**Hand-over note: visit to a plant-hire company serving demolition and scrap yards**

They run 20 t excavators and want a rotating sorting grapple with two closing jaws, to pick scrap and timber out of rubble. They would take 40 a year.

**Carrier**
- It mounts on two 80 mm pins, 470 mm apart, with 320 mm clear between the ears. The pins come with the carrier, and their flags must be held.
- Other pin patterns will follow, and they don't want a new grapple for each.
- Two oil circuits: 350 bar at 80 L/min for the grip, 140 bar at 20 L/min for turning. No wiring.

**Work**
- Rated load 4,600 kg, lying in the jaws.
- At least 50 kN of closing force at each jaw's edge, also when shut.
- Opening at least 1.5 m; from fully open to shut within 3.5 s, both jaws together.
- Turning without end, half a turn within 3.5 s. It must turn the full load with its middle 250 mm off the axis and the axis leaning 15 degrees.
- Rubble under 40 mm falls out; lumps over 80 mm stay in.
- The grip must hold if a lead from the carrier bursts.

**Size**
- Jaws 800 to 1,100 mm wide, so that they reach into skips.
- Shut, no taller than 2.4 m, to clear truck sides.
- No heavier than 1,800 kg.

**Life**
- Outdoors, in grit and wet, with knocks all day. Joints are greased by hand gun. The yards repair with a welder and a hose press, and want to keep it that way.

**Price**
- Our build cost should stay under 16,000 euros.

The designer's answer:

**What the jaws and the turning axis must stand**

The load weighs 4,600 × 9.81 = 45 kN. The harder case is the grip itself: one jaw closing on something fixed while the carrier holds the head. Turning the off-centre load takes 45 kN × sin 15° × 0.25 m = 2.9 kN·m.

The mass limit and the yards' welders point to plate work. At 40 a year and 16,000 euros, casting patterns for the shells and frame would not pay back. Nearly everything structural is therefore profile-cut plate, sawn tube and turned bar, welded in jigs.

**One cylinder or two**

One cylinder between the shells, on the same lever arm, would need the same bore, since it pushes both with one force, and twice the stroke. It would also leave the pair free to swing together, so a timing link with its own greased pins would have to join them. I give each shell its own cylinder, anchored in the frame. The price is a second cylinder and a hydraulic way to keep the shells in step.

The lip is 1,194 mm from its pivot. The cylinder's lever is shortest with the lips together, at 193 mm. A 110 mm bore at 350 bar pushes 333 kN, which gives 333 × 193 / 1,194 = 54 kN at the lip and leaves almost nothing for friction. A 120 mm bore pushes 396 kN and gives 64 kN. As the jaw opens the lever grows to about 230 mm, so the structure must take 76 kN at a lip, and 83 kN when the jaw is prised open against its holding valve at 380 bar.

The stroke is 170 mm and the lips meet about 2 mm before its end, so the piston doesn't take the grip away from them until the edges have worn back by about 15 mm. The barrel is 150 mm outside. At those 380 bar its hoop stress is 38 × (75² + 60²) / (75² − 60²) = 173 MPa, which leaves S355, yielding at 355 MPa, a factor of 2 before fatigue.

**Pins that would bend**

Each cylinder eye spans a 174 mm fork. With one bush in the middle, a 65 mm pin would see 198 kN × 94 mm / 26,700 mm³ = 700 MPa. Two bushes, each next to a plate, cut the lever to 56 mm and the stress to about 420 MPa. On the side where the boss is longer, to take the locking bolt, it is about 490 MPa if the load sits at that boss's middle. At 380 bar that becomes 530 MPa. Quenched and tempered 42CrMo4, induction-hardened, yields at 650 MPa in this size, so it carries a steady load; fatigue isn't in this sum.

The bushes are case-hardened steel with grease channels. Dust seals sit under bronze thrust shims, because grit is what wears these joints. The pin seats in the frame and the shells are cut in line after welding.

**Shells that sieve**

Each shell has two side plates and two ribs of 25 mm wear plate, tied by two 146 mm tubes. Between them lie rolled 12 mm grids, with slots 54 mm wide in the outer bays and 67 mm in the middle. The upper middle bay is closed by a plain rolled plate, and the lever plates are welded to its back. The lip is 950 mm of 20 mm wear plate, drilled for a bolt-on blade. Folded hoods cover the cylinders' rods.

With the jaws shut, the side plates' inner edges leave an opening up to 586 mm wide at each end, where lumps would roll out. Four 12 mm end plates, each held on the outside of a side plate by four M12 bolts, close these openings up to 0.98 m above the lips' edges. Each stops 25 mm short of the middle, so 50 mm stay open between them and they don't meet as the lips wear. With the axis leaning 15 degrees the load pushes one end with 45 kN × sin 15° = 12 kN, or 6 kN a plate. At the free edge, and carried by 300 mm of the plate's width, that gives 6 kN × 290 mm / 7,200 mm³ = 242 MPa at the bolts, under the 355 MPa yield point of S355. What a knock on the free edge adds has still to be worked out.

**Turning without a tall stack**

A motor on the turning axis would need 3,000 × 20π / 140 = 1,350 cm³ a turn, and would stand where the oil has to pass. Instead a stock 315 cm³ orbital motor stands beside the neck, and its pinion drives outside teeth on a bought slewing ring. The ratio is 102 / 18 = 5.67. At 140 bar and 85 % efficiency the torque is 0.85 × 5.67 × 702 N·m = 3.4 kN·m.

The pinion overhangs. When the motor drives at the 170 bar relief setting, the tooth force is about 14 kN. When a knock turns the motor back against that setting, its losses add and make it about 20 kN. The motor's own taper roller bearings must take this 62 mm from the flange, which its supplier has to confirm.

With one lip pushing on something fixed, the joint between ring and deck sees 45 kN × 0.795 m + 61 kN × 1.487 m, about 126 kN·m with the jaw open, and up to 129 as it closes. The most loaded of 24 screws on the 416 mm circle gets 4 × 129 / (24 × 0.416) = 52 kN, or 56 kN with the jaw prised open at 380 bar, about half the 110 kN preload of an M16 of grade 10.9. These screws clamp 69 mm of washer, deck and race, over four diameters, so they keep their preload under shocks.

Above the deck a rolled neck and four channel posts carry a square flange with twelve M24 bolts. The head bracket bolts on there, so another pin pattern needs only another bracket. Two threaded studs on one cheek hold the flags of the carrier's pins.

**Two passages, four hoses**

Endless turning needs a swivel. Four passages would make it taller, so only two cross it, and the oil is split below. A manifold under the spindle holds a flow divider, which keeps the shells in step, and a counterbalance valve for each piston.

As the jaws open, 80 L/min into the rod sides drives 80 × 113 / 74.6 = 121 L/min out of the piston sides. The divider is therefore rated for 130 L/min and each valve for 75.

Four DN10 hoses loop inside the pedestal at about 90 mm radius, closing to 80 as the barrels swing; they may bend to 65. The swivel's case floats on shoulder screws, so run-out of the ring can't bind the spindle. The turning circuit stays on the head, with a crossover relief valve that lets the grapple slip under a knock.

**Putting it together and keeping it going**

1. Weld the bracket, housing, frame, shells and barrels; machine them; paint them.
2. Press in bushes, seals and shims. Build the cylinders.
3. Screw manifold and spindle to the frame, then the ring, then the housing.
4. Lower the swivel's case over the spindle and cap it. Mesh the motor and screw it down.
5. Pin the cylinders and shells and connect the cylinders' hoses, then fit the belly guard, hoods and end plates.
6. Bolt on the bracket, connect the other hoses, grease and bleed.

The ring's outer screws pass under one plugged hole in the deck. Its grease nipple is reached through a hole in the neck. Greasing its teeth with a guard off would bare the mesh to fingers, so a second nipple, outside the drum guard, feeds them through a nozzle that ends 4 mm off their tips. The grease goes in at several stops over one turn, and nobody stands by the jaws while they turn. The hose bolts under the manifold are reached from below with the belly guard off.

**Check against the brief**

| Target | Verdict |
|---|---|
| Pins 80 mm, 470 mm apart, 320 mm clear; flags held | Met for the pins, with 80 mm bores at 470 mm and 320 mm between the bosses; the flags' studs stand 114 and 116 mm from the pins' middles, which must be matched to the carrier's flags |
| Other pin patterns | Met, by the bolted bracket |
| Two oil circuits, no wiring | Met; three of the four leads still need couplings to suit the carrier |
| 4,600 kg lying in the jaws | To be tested; the ring's moment rating is to be confirmed by its supplier |
| 50 kN at each lip when shut | 64 kN before friction, about 50 kN estimated after it; no margin, to be tested. If it falls short, the bore must grow to 125 mm, which shuts in 3.1 s |
| Opening 1.5 m | Met, 1.70 m |
| Shut in 3.5 s | Met by calculation: 3.8 L at 80 L/min is 2.85 s |
| Jaws together | To be tested; the divider evens them out at the stroke's ends |
| Turning without end | Met, the grip's oil passes through the swivel |
| Half a turn in 3.5 s | 2.7 s at 11 rpm, without starting and stopping; to be tested |
| Turning the off-centre load | 3.4 against 2.9 kN·m by calculation, before friction in ring and swivel; to be tested. That friction has to be worked out first: if it takes more than the 0.5 kN·m left, the motor must be larger, as far as the half turn's time allows |
| Under 40 mm out, over 80 mm in | Met up to the tops of the end plates, with slots 54 and 67 mm wide in the grids and 50 mm between the plates; lumps heaped higher can still roll off. The end plates keep the jaws from closing fully round long timber, so they have to come off for that, and lumps can then roll out again. This stays open: the buyer must be asked whether one set-up has to do both |
| Grip holds if a lead bursts | Met for the carrier's leads: the holding valves shut in the grip's 350 bar and, without pilot pressure from the opening side, open only at 380 |
| Width 800 to 1,100 mm | Met, 950 mm over the lips |
| Height 2.4 m shut | Met, about 2.15 m to the ears and 2.2 m over the hoses |
| Mass 1,800 kg | Estimated at about 1,700 kg, about 90 of them in the end plates; to be summed again with the valves still to come, and to be weighed |
| Grit, wet and knocks all day | To be tested, after a fatigue calculation of welds, barrels and pins |
| Greasing by hand gun; repair in the yard | Met for the jaw and cylinder pins and the ring's balls and teeth, which have nipples, and for the carrier's pins, which their flags hold still in the bracket, so that they turn in the carrier's own greased bushes. Plate can be welded in the yard, the wear steel with preheat, and the hoses are crimped |
| 16,000 euros | Not costed; plate work, the stock motor and the bought ring serve it, but it needs a full costing before release |

These weak spots stay open until what is named with each is done:
- The holding valves sit in the manifold, so a burst hose between manifold and cylinder still drops that jaw. They must move onto the cylinders, right at the piston ports, each with a pilot line from the rod side; their room beside the swinging barrels has to be worked out.
- A jaw that is prised open gives way at 380 bar. One jaw alone does so only as fast as the divider's make-up flow allows. A faster knock drives the pressure higher, so each piston side needs a shock valve that bypasses the divider; where its oil can go has to be worked out.
- A smooth block held by friction alone, at a coefficient of 0.3, is limited to 2 × 50 × 0.3 = 30 kN, well under the rated load. Enough bore for 45 kN would take 2.85 × 45 / 30 = 4.3 s to shut, so the rating plate must give pinched blocks a lower load of their own, set by slip tests.
- Oil runs through the 12 mm port tubes at 11.8 m/s at 80 L/min, and at 17.8 m/s on its way back as the jaws open, and through the manifold's 11 mm closing inlet at 14.0 and 21.2 m/s. Pressure loss and heat need working out and measuring, and the ways widening to suit. The grip's relief valve, rated for 80 L/min, sees that return flow of 121 L/min too, so a larger one must replace it.

The model below was drawn before these changes. It can't be released until the holding, shock and grip relief valves, the oil ways and the load for pinched blocks are settled.

design.py (build123d, millimetres) builds the pieces and their assembly, and ends with product, the parts list, where each made piece names the folder of its shop programs. Its other words: bodies: what moves as one, the first standing still; joins: how the copies of a body hold; joints: a tree, each at 0 in the pose drawn; flexible: thin and springy; stops: copies that meet at the end of a range; loops: pins that close a linkage; couples: gears, screws, belts and cables; cables: drawn only; order: each copy with the way it comes from, and how far; show: about six seconds of the product at work; stands: false if it is held, hung or bolted down; mounted: what a wall, door or bench holds; part_of: the larger machine; digs: goes into the ground; carries: the load of its use; yearly: how many are made in a year; spec: the ratings, loads, sizes and flows of such a product; drives: what moves each axis; tools: tool points with their payload. Part 1 of 3:

FILE: design.py
"""Rotating two-cylinder sorting grapple for a 20 t excavator.

x runs along the shell pivots, the shells open along y, the motor stands at +y.
"""

from math import acos, asin, atan2, cos, degrees, pi, radians, sin, sqrt, tan

from build123d import *


def polar(radius, angle, centre=(0, 0)):
    return Vector(centre) + Vector(radius * cos(radians(angle)), radius * sin(radians(angle)))


def bearing_of(v):
    return degrees(atan2(v.Y, v.X))


def tangent(c1, r1, c2, r2):
    """Ends of the line from one circle to the next; a circle with a negative radius lies on the line's left."""
    way = Vector(c2) - Vector(c1)
    normal = bearing_of(way) + degrees(acos((r1 - r2) / way.length))
    return polar(r1, normal, c1), polar(r2, normal, c2)


def subtended(a, b, opposite):
    """The angle between sides a and b of a triangle."""
    return degrees(acos((a * a + b * b - opposite * opposite) / (2 * a * b)))


X, Y, Z = Vector(1, 0, 0), Vector(0, 1, 0), Vector(0, 0, 1)
SIDES = (1, -1)

# ---- Stock and fits
PLATE = 25
WELD_GAP = 0.2  # on the diameter of a hole that a turned boss is welded into
TUBE_GAP, CAP_GAP = 2, 3  # the same round a tube as rolled, which is held to 1 %, and inside it; the jig pushes each to one side
WELD_BEVEL = 4
RUN = 0.1  # running clearance, off the shaft
EDGE = 1  # lead-in chamfer
DRILL_POINT, CENTRE_HOLE = 118, 5
PORT, PORT_PITCH, PORT_DRILL, PORT_STUD, PORT_DEPTH = 20.96, 1.814, 19.15, 14, 17  # G1/2, ISO 228
BIG_PORT, BIG_PORT_DRILL = 26.44, 24.5  # G3/4, ISO 228
NIPPLE, NIPPLE_PITCH, NIPPLE_DEPTH, GREASE_WAY = 10, 1, 8, 5  # M10 x 1 for DIN 71412 nipples
COARSE = {8: 1.25, 10: 1.5, 12: 1.75, 16: 2, 20: 2.5, 24: 3}
CLEAR = {8: 9, 10: 11, 12: 13.5, 16: 17.5, 20: 22, 24: 26}

# ---- Pin joints
PIN_D, PIN_PLAY, PIN_CHAMFER = 65, 0.2, 3  # 0.15 of the play is left in a bush once it is pressed in
BUSH_D, BUSH_L, BUSH_PRESS, BUSH_GROOVE, BUSH_GROOVE_DEPTH = 75, 54, 0.06, 10, 1
CHANNEL_W, CHANNEL_R, BUSH_TURN = 4, 0.8, 45  # four grease channels along a bush, set aside from the line of the load
DUST_SEAL_L, DUST_SEAL_PRESS, LAND_D, SEAT_EDGE = 4, 0.2, 69, 0.5  # a bush stops on the land
HUB_D, HUB_L = 110, 70
SHIM_BORE, SHIM_D, SHIM_T, SHIM_PRESS, SHIM_SINK, SHIM_ROOM = 66, 88, 4, 0.08, 2.5, 2  # pressed into a recess, over the dust seal
BUSH_AT = SHIM_SINK + DUST_SEAL_L  # from the end of a hub or eye
BOSS_D, BOSS_L, LOCK_EXTRA, LOCK_INSET = 95, 42, 20, 16
LOCK_BOLT, LOCK_BOLT_L = 12, 120
FORK_X = HUB_L / 2 + SHIM_ROOM  # from the middle of a hub to the plates beside it

# ---- Centre frame; its plates are drawn about the middle between the pivots
PIVOT_Y, PIVOT_Z = 90, 965
WEB_X = 87  # inner face of the webs and of the lever plates
HUB_X = WEB_X + PLATE + FORK_X
FACE_X = HUB_X + FORK_X
FRAME_H, FRAME_HALF = 308, 270
FRAME_TOP_X, FRAME_TOP_Y, FRAME_TOP_T, FRAME_TOP_R = 280, 240, 20, 20
HOSE_WINDOW = (170, 420, 30)
ANCHOR = Vector(165, 217)  # pin of the barrel's eye
NOTCH, NOTCH_R, LOBE, LOBE_R, FACE_FOOT_R = Vector(185, 217), 55, Vector(168, 124), 37, 85
WEB_EAR_R, WEB_WAIST, WEB_FOOT_R = 103, Vector(185, 90), 80
SHELF_Z, SHELF_L, SHELF_T = 130, 390, 15
BELLY_Z, BELLY_HALF, BELLY_WING, BELLY_ANGLE, BELLY_T, BELLY_BEND = -98, 145, 65, 48, 10, 24  # inner face of the guard under the pivots
BELLY_SLOT, BELLY_BRIDGE, BELLY_PAD = 37, 70, 100  # the ribs swing in its slots; it bears on a pad of each face plate
WEB_PAD = 250  # between the slots the guard bears on the foot of each web
LUG_Z, LUG_R, LUG_FLANK_R, LUG_TOE, LUG_SCREW = -42, 24, 60, 8, 20
NAME_Z, NAME_L, NAME_H, NAME_T = 134, 300, 36, 5
RATING_Z, RATING_W, RATING_H, RATING_T, RIVET_INSET, RIVET_D, RIVET_L = 229, 86, 88, 1, 6, 3, 6
RIVETS = [(x * (RATING_W / 2 - RIVET_INSET), y * (RATING_H / 2 - RIVET_INSET)) for x in SIDES for y in SIDES]
PIVOT_PIN_L = 2 * (FACE_X + BOSS_L) + LOCK_EXTRA
CYLINDER_PIN_L = 2 * (WEB_X + BOSS_L) + LOCK_EXTRA

# ---- Shell; its plates are drawn about the pivot
SHELL_W = 840
BACK, BACK_R = Vector(198, -552), 645
BELLY, BELLY_R = Vector(172, -720), 540
NOSE_R, RIB_NOSE_R, HEEL_ANGLE = 95, 80, -18.5
TUBE_D, TUBE_WALL, TUBE_PROUD, CAP_T = 146, 10, 3, 10
VENT_D, VENT_ANGLE = 4, 200  # in the side of each tube toward the pivot, for welding its caps
UPPER_TUBE, CROSS_TUBE = polar(BACK_R - NOSE_R, 88, BACK), polar(548, 21, BACK)
LEVER_PIN, LEVER_R, LEVER_ROOT, LEVER_TIP = Vector(681, 63), 68, Vector(190, 88), Vector(776, -311)
LIP_L, LIP_W, LIP_T, LIP_ANGLE, LIP_LAND, LIP_BEVEL, LIP_CORNER = 950, 128, 20, 64, 3, 45, 20
LIP_TIP = Vector(705, LIP_LAND * cos(radians(LIP_ANGLE)) - PIVOT_Z)
LIP_HOLES, LIP_HOLE_Y, LIP_HOLE_D, TOE = (97, 195, 352, 450), 33, 18, 16  # for a bolt-on blade
SHUT = 90 + bearing_of(LIP_TIP) + degrees(asin(PIVOT_Y / LIP_TIP.length))  # from the pose as drawn until the lips meet
# An end plate laps over the side plate, clear of the tubes' ends; its free edge runs beside the plane where the shells meet, between two heights over the lip.
END_T, END_LAP, END_OFF, END_RISE, END_ANGLE, END_CORNER, END_CLEAR = 12, 55, 25, (70, 980), -10, 20, 15
END_BOLT, END_BOLT_L = 12, 60
END_HOLES = [*[polar(BELLY_R + 30, angle, BELLY) for angle in (-4, 14, 50)], Vector(298, -128)]
GRID_T, GRID_BAR, GRID_MARGIN, GRID_STRAP, GRID_END, GRID_CORNER, GRID_SLOTS = 12, 24, 12, 40, 22, 4, 3
UPPER_GRID_R = 512
LOWER_GRID, LOWER_GRID_R = Vector(278, -720), 514
BUTT_GAP = 0.1
# The tubes lie against the inner side of their holes; a lever plate's open seats are laid against them from outside.
TUBE_HOLES, LEVER_SEATS = [[polar(TUBE_GAP / 2 - BUTT_GAP, bearing_of(tube - side), tube) for tube in (UPPER_TUBE, CROSS_TUBE)] for side in (BACK, LEVER_PIN)]
OUTER_BAY = SHELL_W / 2 - PLATE - HUB_X - PLATE / 2
MIDDLE_BAY = 2 * HUB_X - PLATE
RIB_NIPPLE_ANGLE = 248
HOOD_AT, HOOD_TILT, HOOD_L, HOOD_T, HOOD_R, HOOD_PITCH = Vector(298, 339), 8, 395, 10, 24, 30
HOOD_HALF = WEB_X + PLATE + HOOD_T
HOOD_SKIRT = [(36, -280), (352, -207), (HOOD_L + 8, -148)]  # lower edge of a side, from the ridge's inner end
HOOD_HOLES, HOOD_SCREW = [(116, -243), (310, -197)], 12
HOOD_EAVE = -HOOD_HALF * tan(radians(HOOD_PITCH)) - (HOOD_R + HOOD_T) * tan(radians(45 - HOOD_PITCH / 2))

# ---- Cylinder, 120 / 70 x 170; lengths run from the pin of the barrel's eye
BORE, BARREL_D, ROD_D, STROKE, RETRACTED = 120, 150, 70, 170, 612
EYE_D, EYE_W, EYE_FLAT, EYE_ROOT = 144, 76, 60, 3
ROD_NIPPLE, BARREL_NIPPLE = 150, -55  # round an eye, from its flat
# The collars beside an eye are turned on it, not welded to the plates, so that its two bushes load the pin next to the plates
EYE_L = 2 * (WEB_X - SHIM_ROOM)
BASE_NECK, BASE_CONE, BASE_L, BASE_SPIGOT = 14, 27, 75, 8
SEAM_DEPTH, SEAM_HALF = 13, 8  # groove for the barrel's weld, which is made right through onto the spigot
BARREL_AT, BARREL_L = EYE_FLAT + BASE_L, 372
GLAND_THREAD, FINE_PITCH, GLAND_THREAD_L, RELIEF, LEAD_IN = 130, 2, 30, 6, 5
# The piston side, which holds the grip, is fed through the solid base, so its length of tube has no hole
BASE_PORT_Z, BASE_PORT_ANGLE, BASE_WAY_R, TUBE_PORT_Z, TUBE_PORT_ANGLE = 46, 130, 44, 285, 50
PORT_BOSS_D, PORT_BOSS_L, PORT_SEAT, PORT_HOLE = 36, 20, 72.5, 12
PISTON_PLAY, PISTON_AF, PISTON_NOSE_L, PISTON_L = 0.6, 75, 30, 95  # a socket on its hexagon tightens it to 2400 N m
BAND_W, BAND_T, BAND_Z = 12, 1.5, (36, 77)
PISTON_SEAL = (104.5, 6.3, 59)  # groove to ISO 7425-1: diameter, width, place
ROD_THREAD, ROD_THREAD_L, ROD_SEAT_D, ROD_SEAT_L = 48, 56, 50, 36
PISTON_ORING, BACK_UP_T = (54.8, 7, 76), 1.4
SET_SCREW, SET_SCREW_L, PISTON_SET_Z, DOG_D, DOG_L, SPOT_D, SPOT_DEPTH = 8, 16, 14, 5.5, 4, 6, 4  # its dog point stands in a spot hole of the rod
SPANNER_D, SPANNER_DEPTH, GLAND_SPANNER_R = 8, 10, 56
ROD_L = RETRACTED - EYE_FLAT - BARREL_AT - BASE_SPIGOT - PISTON_L
GLAND_IN = BARREL_L - BASE_SPIGOT - PISTON_L - STROKE  # what reaches into the tube
GLAND_NOSE_D, GLAND_NOSE_L, GLAND_RIM, GLAND_BORE = 98, 28, 20, 70.4
GUIDE_W, GUIDE_Z = 25, (8, 39)  # the rod runs in two bands, clear of the iron
GLAND_ORING, BUFFER_SEAL, ROD_SEAL = (113.6, 6.4, 40), (85.1, 6.3, 70), (85, 12.5, 84)  # grooves to ISO 3601, ISO 7425-2 and ISO 5597
WIPER_D, WIPER_W, WIPER_H, WIPER_MOUTH = 78, 5, 8, 75.5  # housing to ISO 6195 A: the lip stands out through the mouth
SEAL_SQUEEZE = 0.15

# ---- Rotator
FRAME_TOP_Z = PIVOT_Z + FRAME_H
PEDESTAL_D, PEDESTAL_T, PEDESTAL_H = 510, 15, 90
SEAT_Z = FRAME_TOP_Z + FRAME_TOP_T + PEDESTAL_H
SEAT_D, SEAT_WINDOW, SEAT_PAD_D, PILOT, PILOT_PLAY = 590, 134, 204, 3, 0.3
DRAIN_PCD, DRAIN_D = 320, 9
RING_Z = SEAT_Z + PLATE - PILOT
RING_BORE, RACE_D, RACE_GAP, RING_BODY_D, RACE_H, RACE_STEP, RING_FACE = 382, 498, 2, 590, 70, 13, 55
INNER_PCD, OUTER_PCD, RING_SCREWS, RING_TURN, RING_SCREW, RING_SINK = 416, 556, 24, 4.5, 16, 17
RACE_THREAD, RING_WASHER = 26, (17, 30, 3)  # the inner race is tapped at its foot only, so its screws clamp over 4 d
DECK_SEAT_BORE, BALL_D, BALLS, SPACER_D = 378, 25, 54, 18
RING_SEAL_T, RING_SEAL_FOOT, RING_SEAL_LIP = 5, 3, 8
MODULE, RING_TEETH, PINION_TEETH, BACKLASH, ROOT_FILLET = 6, 102, 18, 0.3, 3
MOTOR_Y = MODULE * (RING_TEETH + PINION_TEETH) / 2
DECK_Z = RING_Z + RACE_STEP + RACE_H - PILOT
DECK_TOP = DECK_Z + PLATE
DRUM_R, LOBE_NOSE_R, GUARD_T, GUARD_H, GUARD_GAP = 342, 125, 5, 178, 1  # unscrewed, the drum guard springs off over the ring gear with 150 N
LOBE_ANGLE = degrees(asin((DRUM_R - LOBE_NOSE_R) / MOTOR_Y))
LOBE_FLAT = MOTOR_Y * cos(radians(LOBE_ANGLE))
DRUM_SCREWS, LOBE_SCREWS, GUARD_SCREW, GUARD_THREAD = (157, 212, 270, 328, 383), (45, 210), 10, 22
NECK_D, NECK_T, NECK_H, NECK_HOLE, HEAD_HOLE = 486, 10, 98, 42, 448
GREASE_ANGLE, GREASE_Z, GREASE_HOLE = 267, 50, 20  # a grease gun reaches the slewing ring's nipple through the neck
NOZZLE_D, NOZZLE_L, NOZZLE_PROUD, NOZZLE_ANGLE = 20, 30, 4, 240  # it feeds the ring's teeth through the drum guard
ACCESS_AT, ACCESS_D = (-OUTER_PCD / 2, 0), 26  # the ring gear's screws pass under this hole of the deck
RING_GREASE = polar(INNER_PCD / 2, GREASE_ANGLE)
POST_AT, POST_W, POST_H, POST_T = (170, 262), 70, 40, 6
FLANGE_Z = DECK_TOP + NECK_H
FLANGE_HALF, FLANGE_R, FLANGE_BOLT, BOLT_FAR, BOLT_NEAR, SLIT_W, NUT_H = 282, 25, 24, 256, 100, 1.5, 21.5
FLANGE_HOLES = [(sx * x, sy * y) for x, y in ((BOLT_FAR, BOLT_FAR), (BOLT_NEAR, BOLT_FAR), (BOLT_FAR, BOLT_NEAR)) for sx in SIDES for sy in SIDES]

# ---- Orbital motor with ISO 3019-2 square flange, and its pinion
MOTOR_FLANGE, MOTOR_FLANGE_T, MOTOR_PCD, MOTOR_PILOT, MOTOR_PILOT_L, MOTOR_SCREW = 143, 22, 160, 125, 9, 12
MOTOR_D, MOTOR_L, MOTOR_PAD, MOTOR_PAD_W, MOTOR_PAD_H, MOTOR_PORT_Z, MOTOR_PORT_Y = 128, 210, 70, 72, 52, 184, 19
SHAFT_D, SHAFT_L, SHAFT_COLLAR_D, SHAFT_SHOULDER, SHAFT_IN = 40, 82, 50, 31, 60
KEY_W, KEY_H, KEY_L, KEY_SUNK, KEYWAY = 12, 8, 70, 5, 23.3  # DIN 6885
PINION_FACE, PINION_L, PINION_HUB_D = 62, 84, 68  # it overhangs; the motor's two taper roller bearings take its 14 kN
PINION_Z = DECK_TOP - SHAFT_SHOULDER - PINION_L
WASHER_D, WASHER_T = 68, 8

# ---- Manifold; heights run from the face that lies on the ring seat
MANIFOLD, MANIFOLD_H, MANIFOLD_BOSS_L = 140, 76, 27  # its boss centres it in the ring seat, and brings the outlets clear below
MANIFOLD_SCREW_R, MANIFOLD_SCREW_ANGLES, MANIFOLD_SINK = 78, (45, 135, 225, 319), (17, 11)  # one is out of square, so it fits one way only
UPPER_LEVEL, LOWER_LEVEL, BRANCH_Y, BRANCH_WAY, PILOT_X, PILOT_WAY, CLOSE_OUTLET_X, OPEN_OUTLET_X = 52, 22, 24, 11, -38, 10, 20, 48
# Cavities of the screw-in valves: thread (size, pitch, depth), then reamed steps (diameter, depth)
DIVIDER_THREAD, DIVIDER_STEPS = (27, 2, 18), [(25, 54), (23, 78), (21, 102)]
HOLDING_THREAD, HOLDING_STEPS = (22, 1.5, 16), [(20.5, 41), (19, 65), (17.5, 77)]
OUTLET_HEADINGS = (65, 125, 210, 300)  # of the four hoses, as they leave
OIL_WAY, PLUG, PLUG_PITCH, PLUG_DEPTH, PLUG_L = 14, 14, 1.5, 15, 12
FACE_ORING = (24, 2.3)

# ---- Two-passage swivel
SPINDLE_Z = RING_Z + MANIFOLD_H - PILOT
SPINDLE_D, SPINDLE_FOOT_D, SPINDLE_FOOT_T, SPINDLE_PCD, SPINDLE_WAY_R = 80, 130, 15, 106, 14
DOWEL_D, DOWEL_L, DOWEL_HOLE = 8, 20, 8.2  # it clocks the spindle's oil ways to the manifold's
SWIVEL_SCREW, SWIVEL_THREAD, DECK_HOLE = 10, 18, 136
CASE_D, CASE_H, CASE_BORE, CASE_FLANGE_D, CASE_FLANGE_T, CASE_PCD, CASE_PORT_X = 160, 108, 80.2, 214, 11, 186, 70
# The case floats 1 mm on four shoulder screws, which only keep it from turning, so the ring's run-out can't bind the spindle
SHOULDER_D, SHOULDER_L, SHOULDER_THREAD, CASE_HOLE = 12, 12, 16, 14
CASE_PORTS = [(68, 20), (38, -20)]  # height over the deck, and to the side: close, open
GALLERY_D, GALLERY_W = 100, 14  # in the case
WAIST_D, WAIST_W, WAIST_RAMP = 77, 12, 4.5  # the spindle's holes open in shallow waists, which the seals cross on 18 degree ramps
SWIVEL_SEAL, SWIVEL_SEAL_Z = (91, 4.2), (23, 53, 83)  # grooves to ISO 7425-2: diameter, width, and their middles
SWIVEL_BAND, SWIVEL_BAND_Z = (SPINDLE_D + 2 * BAND_T, 6), (13, 93)
DIRT_RING, DIRT_RING_Z = (84.8, 4), (5, 101)
SWIVEL_CAP_GAP = 3  # over the case, which stands on the deck's rolled face
SPINDLE_L = DECK_TOP + CASE_H + SWIVEL_CAP_GAP - SPINDLE_Z
SWIVEL_CAP_D, SWIVEL_CAP_T, SWIVEL_CAP_R, SWIVEL_CAP_ANGLES = 110, 8, 24, (45, 165, 285)
SWIVEL_CAP_SCREW, SWIVEL_CAP_THREAD, SWIVEL_CAP_SINK = 8, 14, 18
PORT_TUBE_D, PORT_TUBE_L, PORT_TUBE_FLATS, PORT_TUBE_FLATS_Z, PORT_TUBE_STUD, BIG_PORT_AF = 35, 182, 30, 70, 16, 32
BONDED_SEAL = (27.05, 34.9, 2.5)  # G3/4: bore, outside, thickness
GROMMET_X, GROMMET_W, GROMMET_LIP, GROMMET_BORE = 229, 14, 1.5, 34  # it steadies a port tube where that leaves the neck

# ---- Head bracket: 80 mm pins on 470 mm centres, 320 mm between the bosses
BRACKET_Z = FLANGE_Z + 2 * PLATE
TONGUE_ROOT, TONGUE_TIP, TONGUE_Y, TONGUE_R, TONGUE_HOLE = 215, 90, 462, 50, 164
EAR, EAR_R, EAR_BORE, EAR_BOSS_D, EAR_BOSS_L, EAR_CHAMFER, EAR_Y = Vector(235, 169), 82, 80, 125, 53, 2, 160
CHEEK_Y, CHEEK_FOOT, CHEEK_SAG_R = 165, 270, 1500
STUBS, STUB_FOOT_D, STUB_FOOT_L, STUB_COLLAR_D, STUB_THREAD, STUB_L, STUB_NUT_AT = [(-182, 68), (210, 56)], 64, 16, 38, 24, 122, 90
STUB_COLLAR_L = EAR_Y + EAR_BOSS_L - CHEEK_Y - PLATE  # level with the ear boss: the nut runs down and clamps the flag of the carrier's pin on it
VALVE_Z, VALVE_W, VALVE_H, VALVE_T, VALVE_PORTS, VALVE_SCREWS, VALVE_SCREW, VALVE_THREAD = 122, 68, 84, 42, 40, 44, 8, 15
ADJUSTER_D, ADJUSTER_L, ADJUSTER_X = 22, 60, 12
THIN_HOSE, THICK_HOSE, FITTING_AF, FITTING_NECK, FERRULE_L, ELBOW_REACH, ELBOW_R, BANJO_H = 20, 28, 27, 30, 40, 56, 22, 28
RETURN_RISE = 76
CYLINDER_HOSE = 17  # DN10 compact hose to ISO 18752, 420 bar, least bend radius 65
COIL_WIRE, COIL_PITCH = 3, 10  # spring guards on two hoses
COUPLING_D, COUPLING_L = 28, 76

MIN = (Align.CENTER, Align.CENTER, Align.MIN)
MAX = (Align.CENTER, Align.CENTER, Align.MAX)


def along(origin, z_dir, x_dir):
    return Plane(origin, x_dir=x_dir, z_dir=z_dir).location


def radial(radius, angle, z):
    """A place on a round piece, its z pointing outward."""
    return along(polar(radius, angle) + Vector(0, 0, z), polar(1, angle), (0, 0, 1))


def drilled(d, depth):
    """A blind hole from the current places, against their z, with the drill's point."""
    Cylinder(d / 2, depth, align=MAX, mode=Mode.SUBTRACT)
    with Locations((0, 0, -depth)):
        Cone(0, d / 2, d / 2 / tan(radians(DRILL_POINT / 2)), align=MAX, mode=Mode.SUBTRACT)


def tapped(d, depth, pitch=None, way=None):
    """A blind thread; its core hole goes three pitches deeper."""
    pitch = pitch or COARSE[d]
    Cylinder(d / 2, depth, align=MAX, mode=Mode.SUBTRACT)
    drilled(core_drill(d, pitch), way or depth + 3 * pitch)


def core_drill(d, pitch):
    return {PORT: PORT_DRILL, BIG_PORT: BIG_PORT_DRILL}.get(d, round(d - pitch + 0.01, 1))


def section(points):
    """Half the section of a round piece, from its (diameter, z) corners."""
    with BuildSketch(Plane.XZ) as half:
        with BuildLine():
            Polyline(*[(d / 2, z) for d, z in points], close=True)
        make_face()
    return half.sketch


def band(inner, outer, start, width):
    return section([(inner, start), (outer, start), (outer, start + width), (inner, start + width)])


def sleeve(bore, outer, length, edge=EDGE, foot=None):
    """Section of a sleeve with all four edges chamfered; the outer one at its foot may be a weld bevel."""
    foot = foot or edge
    return section([(bore, edge), (bore + 2 * edge, 0), (outer - 2 * foot, 0), (outer, foot), (outer, length - edge),
                    (outer - 2 * edge, length), (bore + 2 * edge, length), (bore, length - edge)])


# ======== Shell


def on_lip(up, out=0):
    return polar(out, LIP_ANGLE - 90, polar(up, LIP_ANGLE, LIP_TIP))


def crescent(nose, nose_r, back_from, back_to):
    """Outline of a side plate or rib: round nose, back, seat for the lip, toe and belly."""
    heel, corner = polar(BELLY_R, HEEL_ANGLE, BELLY), on_lip(LIP_W)
    reach = (corner - BACK).dot(polar(1, LIP_ANGLE - 90))
    end = on_lip(LIP_W, sqrt(reach ** 2 + BACK_R ** 2 - (corner - BACK).length ** 2) - reach)
    belly, throat = tangent(BELLY, -BELLY_R, nose, nose_r)
    with BuildSketch() as outline:
        with BuildLine():
            ThreePointArc(throat, polar(nose_r, 170, nose), back_from)
            if (back_to - back_from).length > 1:
                Line(back_from, back_to)
            RadiusArc(back_to, end, BACK_R)
            Polyline(end, corner, on_lip(TOE), heel)
            RadiusArc(heel, belly, -BELLY_R)
            Line(belly, throat)
        make_face()
        with Locations(*TUBE_HOLES):
            Circle((TUBE_D + TUBE_GAP) / 2, mode=Mode.SUBTRACT)
    return outline.sketch


def make_side_plate():
    crown = polar(BACK_R, bearing_of(UPPER_TUBE - BACK), BACK)
    with BuildPart() as plate:
        extrude(crescent(UPPER_TUBE, NOSE_R, crown, crown), PLATE, dir=(0, 0, 1))
        with Locations(*END_HOLES):
            Hole(CLEAR[END_BOLT] / 2)
    return plate.part


def make_end_plate():
    """It closes the shell's end from the side plate's inner edge to just short of the other shell's end plate."""
    lap = BELLY_R + END_LAP
    bend, throat = tangent(BELLY, -lap, UPPER_TUBE, NOSE_R - END_LAP)
    low, high = [polar(up, 90 + SHUT, polar(END_OFF, SHUT, LIP_TIP)) for up in END_RISE]
    heel = polar(lap, END_ANGLE, BELLY)
    with BuildPart() as plate:
        with BuildSketch():
            with BuildLine():
                FilletPolyline(throat, high, low, heel, radius=END_CORNER)
                RadiusArc(heel, bend, -lap)
                Line(bend, throat)
            make_face()
            with Locations(UPPER_TUBE, CROSS_TUBE):
                Circle(TUBE_D / 2 + END_CLEAR, mode=Mode.SUBTRACT)
        extrude(amount=END_T, dir=(0, 0, 1))
        with Locations(*END_HOLES):
            Hole(CLEAR[END_BOLT] / 2)
    return plate.part


def make_main_rib():
    with BuildPart() as rib:
        extrude(crescent((0, 0), RIB_NOSE_R, *tangent((0, 0), RIB_NOSE_R, BACK, BACK_R)), PLATE, dir=(0, 0, 1))
        Hole((HUB_D + WELD_GAP) / 2)
        with Locations(radial(RIB_NOSE_R, RIB_NIPPLE_ANGLE, PLATE / 2)):
            tapped(NIPPLE, NIPPLE_DEPTH, NIPPLE_PITCH, way=RIB_NOSE_R - HUB_D / 2 + 2)
    return rib.part


def on_hood(point):
    """A point of the hood's side, in the shell's plane."""
    return HOOD_AT + Vector(point).rotate(Axis.Z, -HOOD_TILT)


def make_lever_plate():
    top = tangent(LEVER_ROOT, 0, LEVER_PIN, LEVER_R)[1]
    front = tangent(LEVER_PIN, LEVER_R, LEVER_TIP, 0)[0]
    with BuildPart() as lever:
        with BuildSketch():
            with BuildLine():
                Polyline(BACK, UPPER_TUBE, LEVER_ROOT, top)
                RadiusArc(top, front, LEVER_R)
                Polyline(front, LEVER_TIP, CROSS_TUBE, BACK)
            make_face()
            with Locations(*LEVER_SEATS):
                Circle((TUBE_D + TUBE_GAP) / 2, mode=Mode.SUBTRACT)
            with Locations(BACK):
                Circle(UPPER_GRID_R + BUTT_GAP, mode=Mode.SUBTRACT)
            with Locations(LEVER_PIN):
                Circle((BOSS_D + WELD_GAP) / 2, mode=Mode.SUBTRACT)
        extrude(amount=PLATE, dir=(0, 0, 1))
        with Locations(*[on_hood(hole) for hole in HOOD_HOLES]):
            Hole(HOOD_SCREW / 2)
    return lever.part


def make_shell_tube():
    with BuildPart() as tube:
        Cylinder(TUBE_D / 2, SHELL_W + 2 * TUBE_PROUD)
        Hole(TUBE_D / 2 - TUBE_WALL)
        with Locations(radial(TUBE_D / 2, VENT_ANGLE, 0)):
            Hole(VENT_D / 2, 2 * TUBE_WALL)
    return tube.part


def make_tube_cap():
    with BuildPart() as cap:
        Cylinder((TUBE_D - CAP_GAP) / 2 - TUBE_WALL, CAP_T, align=MAX)
    return cap.part


def clear_of_tube(centre, radius, tube):
    """Angle from a tube's middle to where a rolled plate butts against it."""
    return max(subtended(r, (tube - centre).length, TUBE_D / 2 + BUTT_GAP) for r in (radius, radius - GRID_T / 2, radius - GRID_T))


UPPER_GRID_FROM = bearing_of(CROSS_TUBE - BACK) + clear_of_tube(BACK, UPPER_GRID_R, CROSS_TUBE)
UPPER_GRID_ARC = bearing_of(UPPER_TUBE - BACK) - clear_of_tube(BACK, UPPER_GRID_R, UPPER_TUBE) - UPPER_GRID_FROM
LIP_BACK = (on_lip(LIP_W + BUTT_GAP) - LOWER_GRID).dot(polar(1, LIP_ANGLE))  # how far the lip's back edge lies off the lower grids' axis
LOWER_GRID_FROM = max(LIP_ANGLE - degrees(acos(LIP_BACK / r)) for r in (LOWER_GRID_R, LOWER_GRID_R - GRID_T))
LOWER_GRID_ARC = bearing_of(CROSS_TUBE - LOWER_GRID) - clear_of_tube(LOWER_GRID, LOWER_GRID_R, CROSS_TUBE) - LOWER_GRID_FROM


def grid_slots(radius, arc, width):
    """Each slot of a grid as (from, length) along the middle of the plate and (from, width) across it."""
    length = (radians(arc) * (radius - GRID_T / 2) - GRID_STRAP) / 2 - GRID_END
    wide = (width - 2 * GRID_MARGIN - (GRID_SLOTS - 1) * GRID_BAR) / GRID_SLOTS
    return [(GRID_END + row * (length + GRID_STRAP), length, GRID_MARGIN + k * (wide + GRID_BAR) - width / 2, wide)
            for row in range(2) for k in range(GRID_SLOTS)]


def grid(radius, arc, width):
    inner, middle = 2 * (radius - GRID_T), radius - GRID_T / 2
    with BuildPart() as plate:
        revolve(band(inner, 2 * radius, -width / 2, width), Axis.Z, arc)
        for start, length, z, wide in grid_slots(radius, arc, width):
            slot = band(inner - 2, 2 * radius + 2, z, wide).rotate(Axis.Z, degrees(start / middle))
            revolve(slot, Axis.Z, degrees(length / middle), mode=Mode.SUBTRACT)
        corners = [e for e in plate.edges().filter_by(GeomType.LINE) if abs(e.length - GRID_T) < 0.01 and abs(e.center().Z) < width / 2 - 1]
        fillet(corners, GRID_CORNER)
    return plate.part


def make_upper_grid():
    return grid(UPPER_GRID_R, UPPER_GRID_ARC, OUTER_BAY)


def make_outer_grid():
    return grid(LOWER_GRID_R, LOWER_GRID_ARC, OUTER_BAY)


def make_middle_grid():
    return grid(LOWER_GRID_R, LOWER_GRID_ARC, MIDDLE_BAY)


def make_back_plate():
    with BuildPart() as plate:
        revolve(band(2 * (UPPER_GRID_R - GRID_T), 2 * UPPER_GRID_R, -MIDDLE_BAY / 2, MIDDLE_BAY), Axis.Z, UPPER_GRID_ARC)
    return plate.part


def make_lip():
    with BuildPart() as lip:
        with BuildSketch():
            RectangleRounded(LIP_L, LIP_W, LIP_CORNER, align=(Align.CENTER, Align.MIN))
        extrude(amount=LIP_T)
        with Locations(*[(side * x, LIP_HOLE_Y) for x in LIP_HOLES for side in (1, -1)]):
            Hole(LIP_HOLE_D / 2)
        split(bisect_by=Plane((0, 0, LIP_LAND), z_dir=(0, -sin(radians(LIP_BEVEL)), cos(radians(LIP_BEVEL)))), keep=Keep.BOTTOM)
    return lip.part


def hood_side():
    return [(0, HOOD_EAVE), *HOOD_SKIRT, (HOOD_L, HOOD_EAVE)]


def gable(inset):
    """The hood's cross-section down to its lowest corner, inset from the outside."""
    half, ridge, low = HOOD_HALF - inset, -inset / cos(radians(HOOD_PITCH)), HOOD_SKIRT[0][1] - 1
    eave = ridge - half * tan(radians(HOOD_PITCH))
    with BuildSketch(Plane.YZ) as outline:
        Polygon((-half, low), (half, low), (half, eave), (0, ridge), (-half, eave), align=None)
        fillet(outline.vertices().sort_by(Axis.Y)[2:], HOOD_R + HOOD_T - inset)
    return outline.sketch


def make_hood():
    with BuildPart() as hood:
        extrude(gable(0), HOOD_SKIRT[-1][0], dir=(1, 0, 0))
        extrude(gable(HOOD_T), HOOD_SKIRT[-1][0], dir=(1, 0, 0), mode=Mode.SUBTRACT)
        with BuildSketch(Plane.XZ):
            Polygon((0, 0), *hood_side(), (HOOD_L, 0), align=None)
            with Locations(*HOOD_HOLES):
                Circle(CLEAR[HOOD_SCREW] / 2, mode=Mode.SUBTRACT)
        extrude(amount=HOOD_HALF + 1, both=True, mode=Mode.INTERSECT)
    return hood.part


# ======== Pin joints


def boss(length, locks=False):
    """It lies flush with its plate on the inside, where the weld fills a bevel; boss and weld are then faced to the fork's width."""
    with BuildPart() as piece:
        revolve(sleeve(PIN_D, BOSS_D, length, foot=WELD_BEVEL), Axis.Z)
        if locks:
            with Locations(radial(0, 0, length - LOCK_INSET)):
                Hole(CLEAR[LOCK_BOLT] / 2)
    return piece.part


def make_pin_boss():
    return boss(BOSS_L)


def make_lock_boss():
    return boss(BOSS_L + LOCK_EXTRA, locks=True)


def bush_seat(depth):
    """From an end face inward: the recess for the shim, the seat for dust seal and bush to that depth, and the land."""
    return [(SHIM_D + 2 * SEAT_EDGE, 0), (SHIM_D, SEAT_EDGE), (SHIM_D, SHIM_SINK), (BUSH_D + 2 * SEAT_EDGE, SHIM_SINK),
            (BUSH_D, SHIM_SINK + SEAT_EDGE), (BUSH_D, depth), (LAND_D, depth)]


def other_end(profile, length):
    return [(d, length - z) for d, z in reversed(profile)]


def make_hub():
    """Its bush goes in from the top."""
    outside = [(HUB_D, EDGE), (HUB_D - 2 * EDGE, 0)]
    with BuildPart() as hub:
        revolve(section([*outside, *bush_seat(BUSH_AT), *other_end([*outside, *bush_seat(BUSH_AT + BUSH_L)], HUB_L)]), Axis.Z)
        with Locations(radial(HUB_D / 2, 0, HUB_L / 2)):
            Hole(GREASE_WAY / 2, HUB_D / 2)
    return hub.part


def make_bush():
    """A hub feeds it through the ring grooves, an eye along the channels from the room between its two bushes."""
    outer, groove_at = BUSH_D + BUSH_PRESS, (BUSH_L - BUSH_GROOVE) / 2
    with BuildPart() as bush:
        revolve(sleeve(PIN_D, outer, BUSH_L), Axis.Z)
        revolve(band(outer - 2 * BUSH_GROOVE_DEPTH, outer, groove_at, BUSH_GROOVE), Axis.Z, mode=Mode.SUBTRACT)
        revolve(band(PIN_D, PIN_D + 2 * BUSH_GROOVE_DEPTH, groove_at, BUSH_GROOVE), Axis.Z, mode=Mode.SUBTRACT)
        with BuildSketch():
            for turn in (0, 90):
                RectangleRounded(PIN_D + 2 * BUSH_GROOVE_DEPTH, CHANNEL_W, CHANNEL_R, rotation=turn)
        extrude(amount=BUSH_L, mode=Mode.SUBTRACT)
        with Locations(radial(outer / 2, -BUSH_TURN, BUSH_L / 2)):
            Hole(GREASE_WAY / 2, outer / 2)
    return bush.part


def shim_profile():
    """From the face that goes into the recess."""
    outer = SHIM_D + SHIM_PRESS
    return [(outer - 2 * SEAT_EDGE, 0), (outer, SEAT_EDGE), (outer, SHIM_T)]


def make_shim():
    with BuildPart() as shim:
        revolve(section([(SHIM_BORE, 0), *shim_profile(), (SHIM_BORE, SHIM_T)]), Axis.Z)
    return shim.part


def pin(length):
    with BuildPart() as piece:
        Cylinder((PIN_D - PIN_PLAY) / 2, length, align=MIN)
        chamfer(piece.edges().filter_by(GeomType.CIRCLE), PIN_CHAMFER)
        with Locations(radial(0, 0, LOCK_INSET)):
            Hole(CLEAR[LOCK_BOLT] / 2)
    return piece.part


def make_pivot_pin():
    return pin(PIVOT_PIN_L)


def make_cylinder_pin():
    return pin(CYLINDER_PIN_L)


# ======== Centre frame


def make_face_plate():
    """Both are drilled for the rating plate, so either goes on either side."""
    foot, ear = Vector(PIVOT_Y, 0), NOTCH.Y + NOTCH_R
    a, b = tangent(NOTCH, -NOTCH_R, LOBE, LOBE_R)
    c, d = tangent(LOBE, LOBE_R, foot, FACE_FOOT_R)
    with BuildPart() as plate:
        with BuildSketch():
            with BuildLine():
                Polyline((0, FRAME_H), (FRAME_HALF, FRAME_H), (FRAME_HALF, ear), (NOTCH.X, ear))
                ThreePointArc((NOTCH.X, ear), polar(NOTCH_R, 180, NOTCH), a)
                Line(a, b)
                RadiusArc(b, c, LOBE_R)
                Line(c, d)
                RadiusArc(d, (PIVOT_Y, -FACE_FOOT_R), FACE_FOOT_R)
                Polyline((PIVOT_Y, -FACE_FOOT_R), (BELLY_PAD / 2, -FACE_FOOT_R), (BELLY_PAD / 2, BELLY_Z), (0, BELLY_Z))
                mirror(about=Plane.YZ)
            make_face()
            with GridLocations(2 * PIVOT_Y, 0, 2, 1):
                Circle((BOSS_D + WELD_GAP) / 2, mode=Mode.SUBTRACT)
        extrude(amount=PLATE, dir=(0, 0, 1))
        with Locations((0, LUG_Z)):
            Hole(LUG_SCREW / 2)
        with Locations(*[(x, RATING_Z + y, PLATE) for x, y in RIVETS]):
            drilled(RIVET_D, RIVET_L + 1)
    return plate.part


def make_name_plate():
    with BuildPart() as plate:
        with BuildSketch():
            SlotOverall(NAME_L, NAME_H)
        extrude(amount=NAME_T)
    return plate.part


def make_rating_plate():
    with BuildPart() as plate:
        with BuildSketch():
            RectangleRounded(RATING_W, RATING_H, 2)
        extrude(amount=RATING_T)
        with Locations(*RIVETS):
            Hole(RIVET_D / 2 + 0.2)
    return plate.part


def make_web():
    a = tangent((FRAME_HALF, FRAME_H), 0, ANCHOR, WEB_EAR_R)[1]
    b = tangent(ANCHOR, WEB_EAR_R, WEB_WAIST, 0)[0]
    c = tangent(WEB_WAIST, 0, (PIVOT_Y, 0), WEB_FOOT_R)[1]
    d, pad = tangent((PIVOT_Y, 0), WEB_FOOT_R, (WEB_PAD / 2, BELLY_Z), 0)
    with BuildPart() as web:
        with BuildSketch():
            with BuildLine():
                Polyline((0, FRAME_H), (FRAME_HALF, FRAME_H), a)
                RadiusArc(a, b, WEB_EAR_R)
                Polyline(b, WEB_WAIST, c)
                RadiusArc(c, d, WEB_FOOT_R)
                Polyline(d, pad, (0, BELLY_Z))
                mirror(about=Plane.YZ)
            make_face()
            with Locations(*[(side * p.X, p.Y) for p in (Vector(PIVOT_Y, 0), ANCHOR) for side in (1, -1)]):
                Circle((BOSS_D + WELD_GAP) / 2, mode=Mode.SUBTRACT)
        extrude(amount=PLATE, dir=(0, 0, 1))
    return web.part


def make_shelf():
    with BuildPart() as shelf:
        Box(2 * FORK_X, SHELF_L, SHELF_T, align=MIN)
    return shelf.part


BELLY_L = 2 * (FACE_X + PLATE + BELLY_T)


def belly_slots(reach):
    """The slots for the four ribs, from the bridge in the middle outward."""
    with BuildSketch() as slots:
        with GridLocations(2 * HUB_X, BELLY_BRIDGE + reach, 2, 2):
            RectangleRounded(BELLY_SLOT, reach, BELLY_T)
    return slots.sketch


def make_belly_guard():
    """It keeps the load off the pivots' nipples and the hoses."""
    corner = Vector(BELLY_HALF, BELLY_Z)
    tip, back = polar(BELLY_WING, BELLY_ANGLE, corner), polar(BELLY_T, BELLY_ANGLE - 90)
    heel = corner + Vector(BELLY_T * tan(radians(BELLY_ANGLE / 2)), -BELLY_T)
    with BuildPart() as guard:
        with BuildSketch(Plane.YZ):
            with BuildLine():
                FilletPolyline((0, BELLY_Z), corner, tip, radius=BELLY_BEND)
                Line(tip, tip + back)
                FilletPolyline(tip + back, heel, (0, heel.Y), radius=BELLY_BEND + BELLY_T)
                mirror(about=Plane.YZ)
            make_face()
        extrude(amount=BELLY_L / 2, both=True)
        extrude(belly_slots(2 * BELLY_HALF), 2 * BELLY_Z, dir=(0, 0, 1), mode=Mode.SUBTRACT)
    return guard.part


def make_belly_lug():
    head, foot = Vector(0, LUG_Z), BELLY_Z + LUG_TOE
    lean = degrees(asin((foot + LUG_FLANK_R - LUG_Z) / (LUG_R + LUG_FLANK_R)))
    neck, toe = polar(LUG_R, lean, head), polar(LUG_R + LUG_FLANK_R, lean, head).X
    with BuildPart() as lug:
        with BuildSketch():
            with BuildLine():
                Polyline((0, BELLY_Z), (toe, BELLY_Z), (toe, foot))
                RadiusArc((toe, foot), neck, LUG_FLANK_R)
                mirror(about=Plane.YZ)
                ThreePointArc(neck, (0, LUG_Z + LUG_R), (-neck.X, neck.Y))
            make_face()
            with Locations(head):
                Circle(CLEAR[LUG_SCREW] / 2, mode=Mode.SUBTRACT)
        extrude(amount=BELLY_T, dir=(0, 0, 1))
    return lug.part


def make_frame_top():
    with BuildPart() as top:
        with BuildSketch() as outline:
            side = [(FACE_X + PLATE, -FRAME_HALF), (FRAME_TOP_X, -FRAME_TOP_Y), (FRAME_TOP_X, FRAME_TOP_Y), (FACE_X + PLATE, FRAME_HALF)]
            Polygon(*side, *[(-x, -y) for x, y in side], align=None)
            fillet([v for v in outline.vertices() if abs(v.X) > FRAME_TOP_X - 1], FRAME_TOP_R)
            RectangleRounded(*HOSE_WINDOW, mode=Mode.SUBTRACT)
        extrude(amount=FRAME_TOP_T)
    return top.part


def make_pedestal():
    with BuildPart() as ring:
        Cylinder(PEDESTAL_D / 2, PEDESTAL_H, align=MIN)
        Hole(PEDESTAL_D / 2 - PEDESTAL_T)
    return ring.part


def ring_holes(pcd):
    return [polar(pcd / 2, RING_TURN + 360 * k / RING_SCREWS) for k in range(RING_SCREWS)]


def square(pcd, turn=45):
    return [polar(pcd / 2, turn + 90 * k) for k in range(4)]


SEAT_TAPS = [polar(MANIFOLD_SCREW_R, angle) for angle in MANIFOLD_SCREW_ANGLES]


def make_ring_seat():
    with BuildPart() as seat:
        Cylinder(SEAT_D / 2, PLATE, align=MIN)
        revolve(band(RACE_D + 2 * RACE_GAP - PILOT_PLAY, SEAT_D, PLATE - PILOT, PILOT), Axis.Z, mode=Mode.SUBTRACT)
        with Locations((0, 0, PLATE)):
            CounterBoreHole(SEAT_WINDOW / 2, SEAT_PAD_D / 2, PILOT)
        chamfer([e for e in seat.edges().filter_by(GeomType.CIRCLE) if abs(e.radius - SEAT_WINDOW / 2) < 0.01 and e.center().Z > 0.01], EDGE)
        with Locations(*square(DRAIN_PCD)):
            Hole(DRAIN_D / 2)
        with Locations(*ring_holes(OUTER_PCD)):
            Hole(RING_SCREW / 2)
        with Locations(*SEAT_TAPS):
            Hole(SWIVEL_SCREW / 2)
    return seat.part


# ======== Rotator housing


def guard_screws(inset):
    """Places of the guards' screws on the deck's level, z outward: five on the drum, four on the lobe."""
    places = [radial(DRUM_R - inset, angle, PLATE / 2) for angle in DRUM_SCREWS]
    for angle, way in ((LOBE_ANGLE, 90), (180 - LOBE_ANGLE, -90)):
        places += [Pos(polar(s, angle + way)) * radial(DRUM_R - inset, angle, PLATE / 2) for s in LOBE_SCREWS]
    return places


def drum_outline(inset):
    r, nose = DRUM_R - inset, LOBE_NOSE_R - inset
    with BuildSketch() as outline:
        with BuildLine():
            ThreePointArc(polar(r, 180 - LOBE_ANGLE), (0, -r), polar(r, LOBE_ANGLE))
            ThreePointArc(polar(nose, LOBE_ANGLE, (0, MOTOR_Y)), (0, MOTOR_Y + nose), polar(nose, 180 - LOBE_ANGLE, (0, MOTOR_Y)))
            for angle in (LOBE_ANGLE, 180 - LOBE_ANGLE):
                Line(polar(r, angle), polar(nose, angle, (0, MOTOR_Y)))
        make_face()
    return outline.sketch


MOTOR_HOLES = [p + Vector(0, MOTOR_Y) for p in square(MOTOR_PCD)]


def make_deck():
    with BuildPart() as deck:
        extrude(drum_outline(GUARD_T), PLATE, dir=(0, 0, 1))
        revolve(band(DECK_SEAT_BORE, RACE_D + PILOT_PLAY, 0, PILOT), Axis.Z, mode=Mode.SUBTRACT)
        Hole(DECK_HOLE / 2)
        with Locations((0, MOTOR_Y)):
            Hole(MOTOR_PILOT / 2)
        with Locations(*ring_holes(INNER_PCD)):
            Hole(CLEAR[RING_SCREW] / 2)
        with Locations(*MOTOR_HOLES):
            Hole(MOTOR_SCREW / 2)
        with Locations(*square(CASE_PCD)):
            Hole(SWIVEL_SCREW / 2)
        with Locations(*guard_screws(GUARD_T)):
            tapped(GUARD_SCREW, GUARD_THREAD)
        with Locations(ACCESS_AT):
            Hole(ACCESS_D / 2)
        with Locations(RING_GREASE + Vector(0, 0, PLATE)):
            tapped(NIPPLE, NIPPLE_DEPTH, NIPPLE_PITCH)
            Hole(GREASE_WAY / 2)
    return deck.part


def guard(keep):
    """One of the two guards that hang from the deck's edge; they meet where the lobe leaves the drum."""
    with BuildPart() as skirt:
        extrude(drum_outline(0), GUARD_H, dir=(0, 0, -1))
        extrude(drum_outline(GUARD_T), GUARD_H, dir=(0, 0, -1), mode=Mode.SUBTRACT)
        gap = GUARD_GAP if keep == Mode.INTERSECT else 0
        with BuildSketch():
            apex = Vector(0, gap / cos(radians(LOBE_ANGLE)))
            Polygon(apex, polar(2 * DRUM_R, LOBE_ANGLE, apex), (0, 2 * DRUM_R), polar(2 * DRUM_R, 180 - LOBE_ANGLE, apex), align=None)
        extrude(amount=-GUARD_H, mode=keep)
        with Locations(*[Pos(0, 0, -PLATE) * place for place in guard_screws(-1)]):
            Hole(CLEAR[GUARD_SCREW] / 2, 2 * GUARD_T)
    return skirt.part


NOZZLE_AT = radial(DRUM_R + NOZZLE_PROUD, NOZZLE_ANGLE, RING_Z + RACE_H - RING_FACE / 2 - DECK_TOP)  # from the deck's top


def make_drum_guard():
    with BuildPart() as skirt:
        add(guard(Mode.SUBTRACT))
        with Locations(NOZZLE_AT):
            Hole((NOZZLE_D + WELD_GAP) / 2, NOZZLE_L)
    return skirt.part


def make_tooth_nozzle():
    """Its nipple goes into the outer end, at z = 0."""
    with BuildPart() as nozzle:
        Cylinder(NOZZLE_D / 2, NOZZLE_L, align=MAX)
        with Locations((0, 0, 0)):
            tapped(NIPPLE, NIPPLE_DEPTH, NIPPLE_PITCH)
            Hole(GREASE_WAY / 2)
    return nozzle.part


def make_lobe_guard():
    return guard(Mode.INTERSECT)


NECK_HOLES = [*[(along((NECK_D / 2, y, z), X, Z), NECK_HOLE) for z, y in CASE_PORTS], (radial(NECK_D / 2, GREASE_ANGLE, GREASE_Z), GREASE_HOLE)]


def make_neck():
    with BuildPart() as neck:
        Cylinder(NECK_D / 2, NECK_H, align=MIN)
        Hole(NECK_D / 2 - NECK_T)
        for place, d in NECK_HOLES:
            with Locations(place):
                Hole(d / 2, 2 * NECK_T)
    return neck.part


def make_post():
    with BuildPart() as post:
        with BuildSketch():
            Rectangle(POST_W, POST_H, align=(Align.CENTER, Align.MIN))
            with Locations((0, POST_T)):
                Rectangle(POST_W - 2 * POST_T, POST_H, align=(Align.CENTER, Align.MIN), mode=Mode.SUBTRACT)
        extrude(amount=NECK_H)
    return post.part


def flange_holes(tongue=False):
    """The bolt holes; those at an edge are cut in one go with the outline, through a slit."""
    with BuildSketch() as holes:
        for at in FLANGE_HOLES:
            with Locations(at):
                Circle(CLEAR[FLANGE_BOLT] / 2)
                if not (tongue and outward(at) == Y):
                    Rectangle(2 * FLANGE_R, SLIT_W, bearing_of(outward(at)), align=(Align.MIN, Align.CENTER))
    return holes.sketch


def outward(at):
    """Toward the edge of the flange that a bolt stands at."""
    x, y = at
    return X * (x / BOLT_FAR) if abs(x) == BOLT_FAR else Y * (y / BOLT_FAR)


def make_head_plate():
    """It reaches in past the neck, which is welded to it inside and out."""
    with BuildPart() as plate:
        with BuildSketch():
            RectangleRounded(2 * FLANGE_HALF, 2 * FLANGE_HALF, FLANGE_R)
            add(flange_holes(), mode=Mode.SUBTRACT)
        extrude(amount=PLATE)
        Hole(HEAD_HOLE / 2)
    return plate.part


# ======== Slewing drive


def gear(teeth):
    """Involute spur teeth, 20 degrees; one tooth lies on +x."""
    pitch_r = MODULE * teeth / 2
    base, root, tip = pitch_r * cos(radians(20)), pitch_r - 1.25 * MODULE, pitch_r + MODULE

    def half(r):
        roll = acos(min(base / r, 1))
        return degrees((pi * MODULE / 2 - BACKLASH) / (2 * pitch_r) + tan(radians(20)) - radians(20) - tan(roll) + roll)

    low = max(base, root)
    radii = [low + (tip - low) * (k / 5) ** 1.5 for k in range(6)]
    with BuildSketch() as wheel:
        with BuildLine():
            for k in range(teeth):
                mid, step = 360 * k / teeth, 360 / teeth
                for side in (-1, 1):
                    Spline(*[polar(r, mid + side * half(r)) for r in radii])
                    if low > root:
                        Line(polar(root, mid + side * half(low)), polar(low, mid + side * half(low)))
                RadiusArc(polar(tip, mid - half(tip)), polar(tip, mid + half(tip)), -tip)
                RadiusArc(polar(root, mid + half(low)), polar(root, mid + step - half(low)), -root)
        make_face()
        if low > root:
            fillet([v for v in wheel.vertices() if Vector(v).length < root + 0.01], ROOT_FILLET)
    return wheel.sketch


def make_pinion():
    with BuildPart() as pinion:
        extrude(gear(PINION_TEETH).moved(Pos(0, 0, PINION_L)), PINION_FACE, dir=(0, 0, -1))
        revolve(section([(0, 0), (PINION_HUB_D - 2 * EDGE, 0), (PINION_HUB_D, EDGE), (PINION_HUB_D, PINION_L), (0, PINION_L)]), Axis.Z)
        Hole(SHAFT_D / 2)
        chamfer([e for e in pinion.edges().filter_by(GeomType.CIRCLE) if abs(e.radius - SHAFT_D / 2) < 0.01], EDGE)
        Box(KEYWAY, KEY_W, PINION_L, align=(Align.MIN, Align.CENTER, Align.MIN), mode=Mode.SUBTRACT)
    return pinion.part


def make_pinion_washer():
    with BuildPart() as washer:
        Cylinder(WASHER_D / 2, WASHER_T, align=MIN)
        Hole(CLEAR[MOTOR_SCREW] / 2)
    return washer.part


def make_ring_gear():
    """Toothed outer race of the bought slewing ring."""
    with BuildPart() as race:
        Cylinder(RING_BODY_D / 2, RACE_H, align=MIN)
        extrude(gear(RING_TEETH).moved(Pos(0, 0, RACE_H)), RING_FACE, dir=(0, 0, -1))
        Hole(RACE_D / 2 + RACE_GAP)
        revolve(raceway(0), Axis.Z, mode=Mode.SUBTRACT)
        revolve(band(RACE_D, RACE_D + 2 * (RACE_GAP + RING_SEAL_FOOT), RACE_STEP - RING_SEAL_T, RING_SEAL_T), Axis.Z, mode=Mode.SUBTRACT)
        with Locations(*[p + Vector(0, 0, RACE_H) for p in ring_holes(OUTER_PCD)]):
            CounterBoreHole(CLEAR[RING_SCREW] / 2, 13, RING_SINK)
    return race.part


def raceway(foot):
    with BuildSketch(Plane.XZ) as track:
        with Locations(((RACE_D + RACE_GAP) / 2, (RACE_H + RACE_STEP) / 2 - foot)):
            Circle(BALL_D / 2 + RUN / 2)
    return track.sketch

def make_ring_inner():
    """Inner race of the bought slewing ring."""
    with BuildPart() as race:
        revolve(sleeve(RING_BORE, RACE_D, RACE_H), Axis.Z)
        revolve(raceway(RACE_STEP), Axis.Z, mode=Mode.SUBTRACT)
        revolve(band(RACE_D - 2 * RING_SEAL_FOOT, RACE_D, RACE_H - RACE_STEP, RING_SEAL_T), Axis.Z, mode=Mode.SUBTRACT)
        with Locations(*[p + Vector(0, 0, RACE_H) for p in ring_holes(INNER_PCD)]):
            CounterBoreHole(RING_SCREW / 2, CLEAR[RING_SCREW] / 2, RACE_H - RACE_THREAD)
        with Locations(RING_GREASE + Vector(0, 0, RACE_H)):
            Hole(GREASE_WAY / 2, (RACE_H + RACE_STEP + GREASE_WAY) / 2)
        with Locations(radial(RACE_D / 2, GREASE_ANGLE, (RACE_H - RACE_STEP) / 2)):
            Hole(GREASE_WAY / 2, (RACE_D - INNER_PCD) / 2)
    return race.part


def make_ball_row():
    with BuildPart() as row:
        Torus((RACE_D + RACE_GAP) / 2, SPACER_D / 2)
        with PolarLocations((RACE_D + RACE_GAP) / 2, BALLS, 180 / BALLS):
            Sphere(BALL_D / 2)
    return row.part


def ring_seal(seat, way):
    """A lip strip of the slewing ring, as moulded: its foot is pressed into a groove, its lip bears on the other race."""
    foot, lip, low = seat - 2 * way * RING_SEAL_FOOT, seat + 2 * way * RING_SEAL_LIP, -way * RING_SEAL_T * SEAL_SQUEEZE
    with BuildPart() as strip:
        revolve(section([(foot, low), (lip, low), (lip, way * RING_SEAL_T / 3), (seat, way * RING_SEAL_T), (foot, way * RING_SEAL_T)]), Axis.Z)
    return strip.part


def motor_ports():
    return [along((-MOTOR_PAD, side * MOTOR_PORT_Y, MOTOR_PORT_Z), (-1, 0, 0), (0, 0, 1)) for side in (1, -1)]


def make_motor():
    with BuildPart() as motor:
        with BuildSketch():
            RectangleRounded(MOTOR_FLANGE, MOTOR_FLANGE, 14)
        extrude(amount=MOTOR_FLANGE_T)
        Cylinder((MOTOR_PILOT - RUN) / 2, MOTOR_PILOT_L, align=MAX)
        Cylinder(MOTOR_D / 2, MOTOR_L, align=MIN)
        chamfer(motor.edges().sort_by(Axis.Z)[-1], 3)
        for z in (70, 110, 150):
            revolve(band(MOTOR_D - 3, MOTOR_D, z, 2), Axis.Z, mode=Mode.SUBTRACT)
        with Locations((0, 0, MOTOR_L - 3)):
            Box(MOTOR_PAD, MOTOR_PAD_W, MOTOR_PAD_H, align=(Align.MAX, Align.CENTER, Align.MAX))
        with Locations(*square(MOTOR_PCD)):
            Hole(7)
        with Locations((0, 0, SHAFT_IN)):
            Cylinder((SHAFT_COLLAR_D + RUN) / 2, SHAFT_IN + MOTOR_PILOT_L, align=MAX, mode=Mode.SUBTRACT)
        with Locations(*motor_ports()):
            Hole(BIG_PORT / 2, PORT_DEPTH)
            Hole(PORT_HOLE / 2, MOTOR_PAD)
    return motor.part


def make_key():
    with BuildPart() as key:
        with BuildSketch(Plane.YZ):
            SlotOverall(KEY_L, KEY_W, rotation=90)
        extrude(amount=KEY_H)
    return key.part


KEY_AT = Pos(SHAFT_D / 2 - KEY_SUNK, 0, -SHAFT_SHOULDER - SHAFT_L / 2)


def make_motor_shaft():
    end = -SHAFT_SHOULDER - SHAFT_L
    with BuildPart() as shaft:
        revolve(section([(0, end), (SHAFT_D - 2 * EDGE, end), (SHAFT_D, end + EDGE), (SHAFT_D, -SHAFT_SHOULDER),
                         (SHAFT_COLLAR_D, -SHAFT_SHOULDER), (SHAFT_COLLAR_D, SHAFT_IN - RUN), (0, SHAFT_IN - RUN)]), Axis.Z)
        add(KEY_AT * make_key(), mode=Mode.SUBTRACT)
        with Locations(along((0, 0, end), (0, 0, -1), (1, 0, 0))):
            Hole(MOTOR_SCREW / 2, 28)
    return shaft.part


# ======== Manifold and swivel


def spindle_ways():
    """The two oil ways of the spindle, close and open: bearing, and height of its gallery."""
    return [(angle, DECK_TOP + z - SPINDLE_Z) for angle, (z, _) in zip((180, 0), CASE_PORTS)]


def underneath(x, y):
    return along((x, y, -MANIFOLD_BOSS_L), -Z, X)


MANIFOLD_FLOOR = MANIFOLD_H - PILOT  # of the recess for the spindle's foot
DOWEL_AT = Vector(SPINDLE_PCD / 2, 0)
DIVIDER_AT = along((-SPINDLE_WAY_R, MANIFOLD / 2, UPPER_LEVEL), Y, Z)
HOLDING_AT = [along((-MANIFOLD / 2, side * BRANCH_Y, LOWER_LEVEL), -X, Z) for side in (-1, 1)]
CAVITIES = [(DIVIDER_AT, DIVIDER_THREAD, DIVIDER_STEPS), *[(place, HOLDING_THREAD, HOLDING_STEPS) for place in HOLDING_AT]]
INLETS = [(polar(SPINDLE_WAY_R, angle), level) for (angle, _), level in zip(spindle_ways(), (UPPER_LEVEL, LOWER_LEVEL))]
OUTLETS_AT = [(CLOSE_OUTLET_X, BRANCH_Y), (-OPEN_OUTLET_X, 0), (CLOSE_OUTLET_X, -BRANCH_Y), (OPEN_OUTLET_X, 0)]
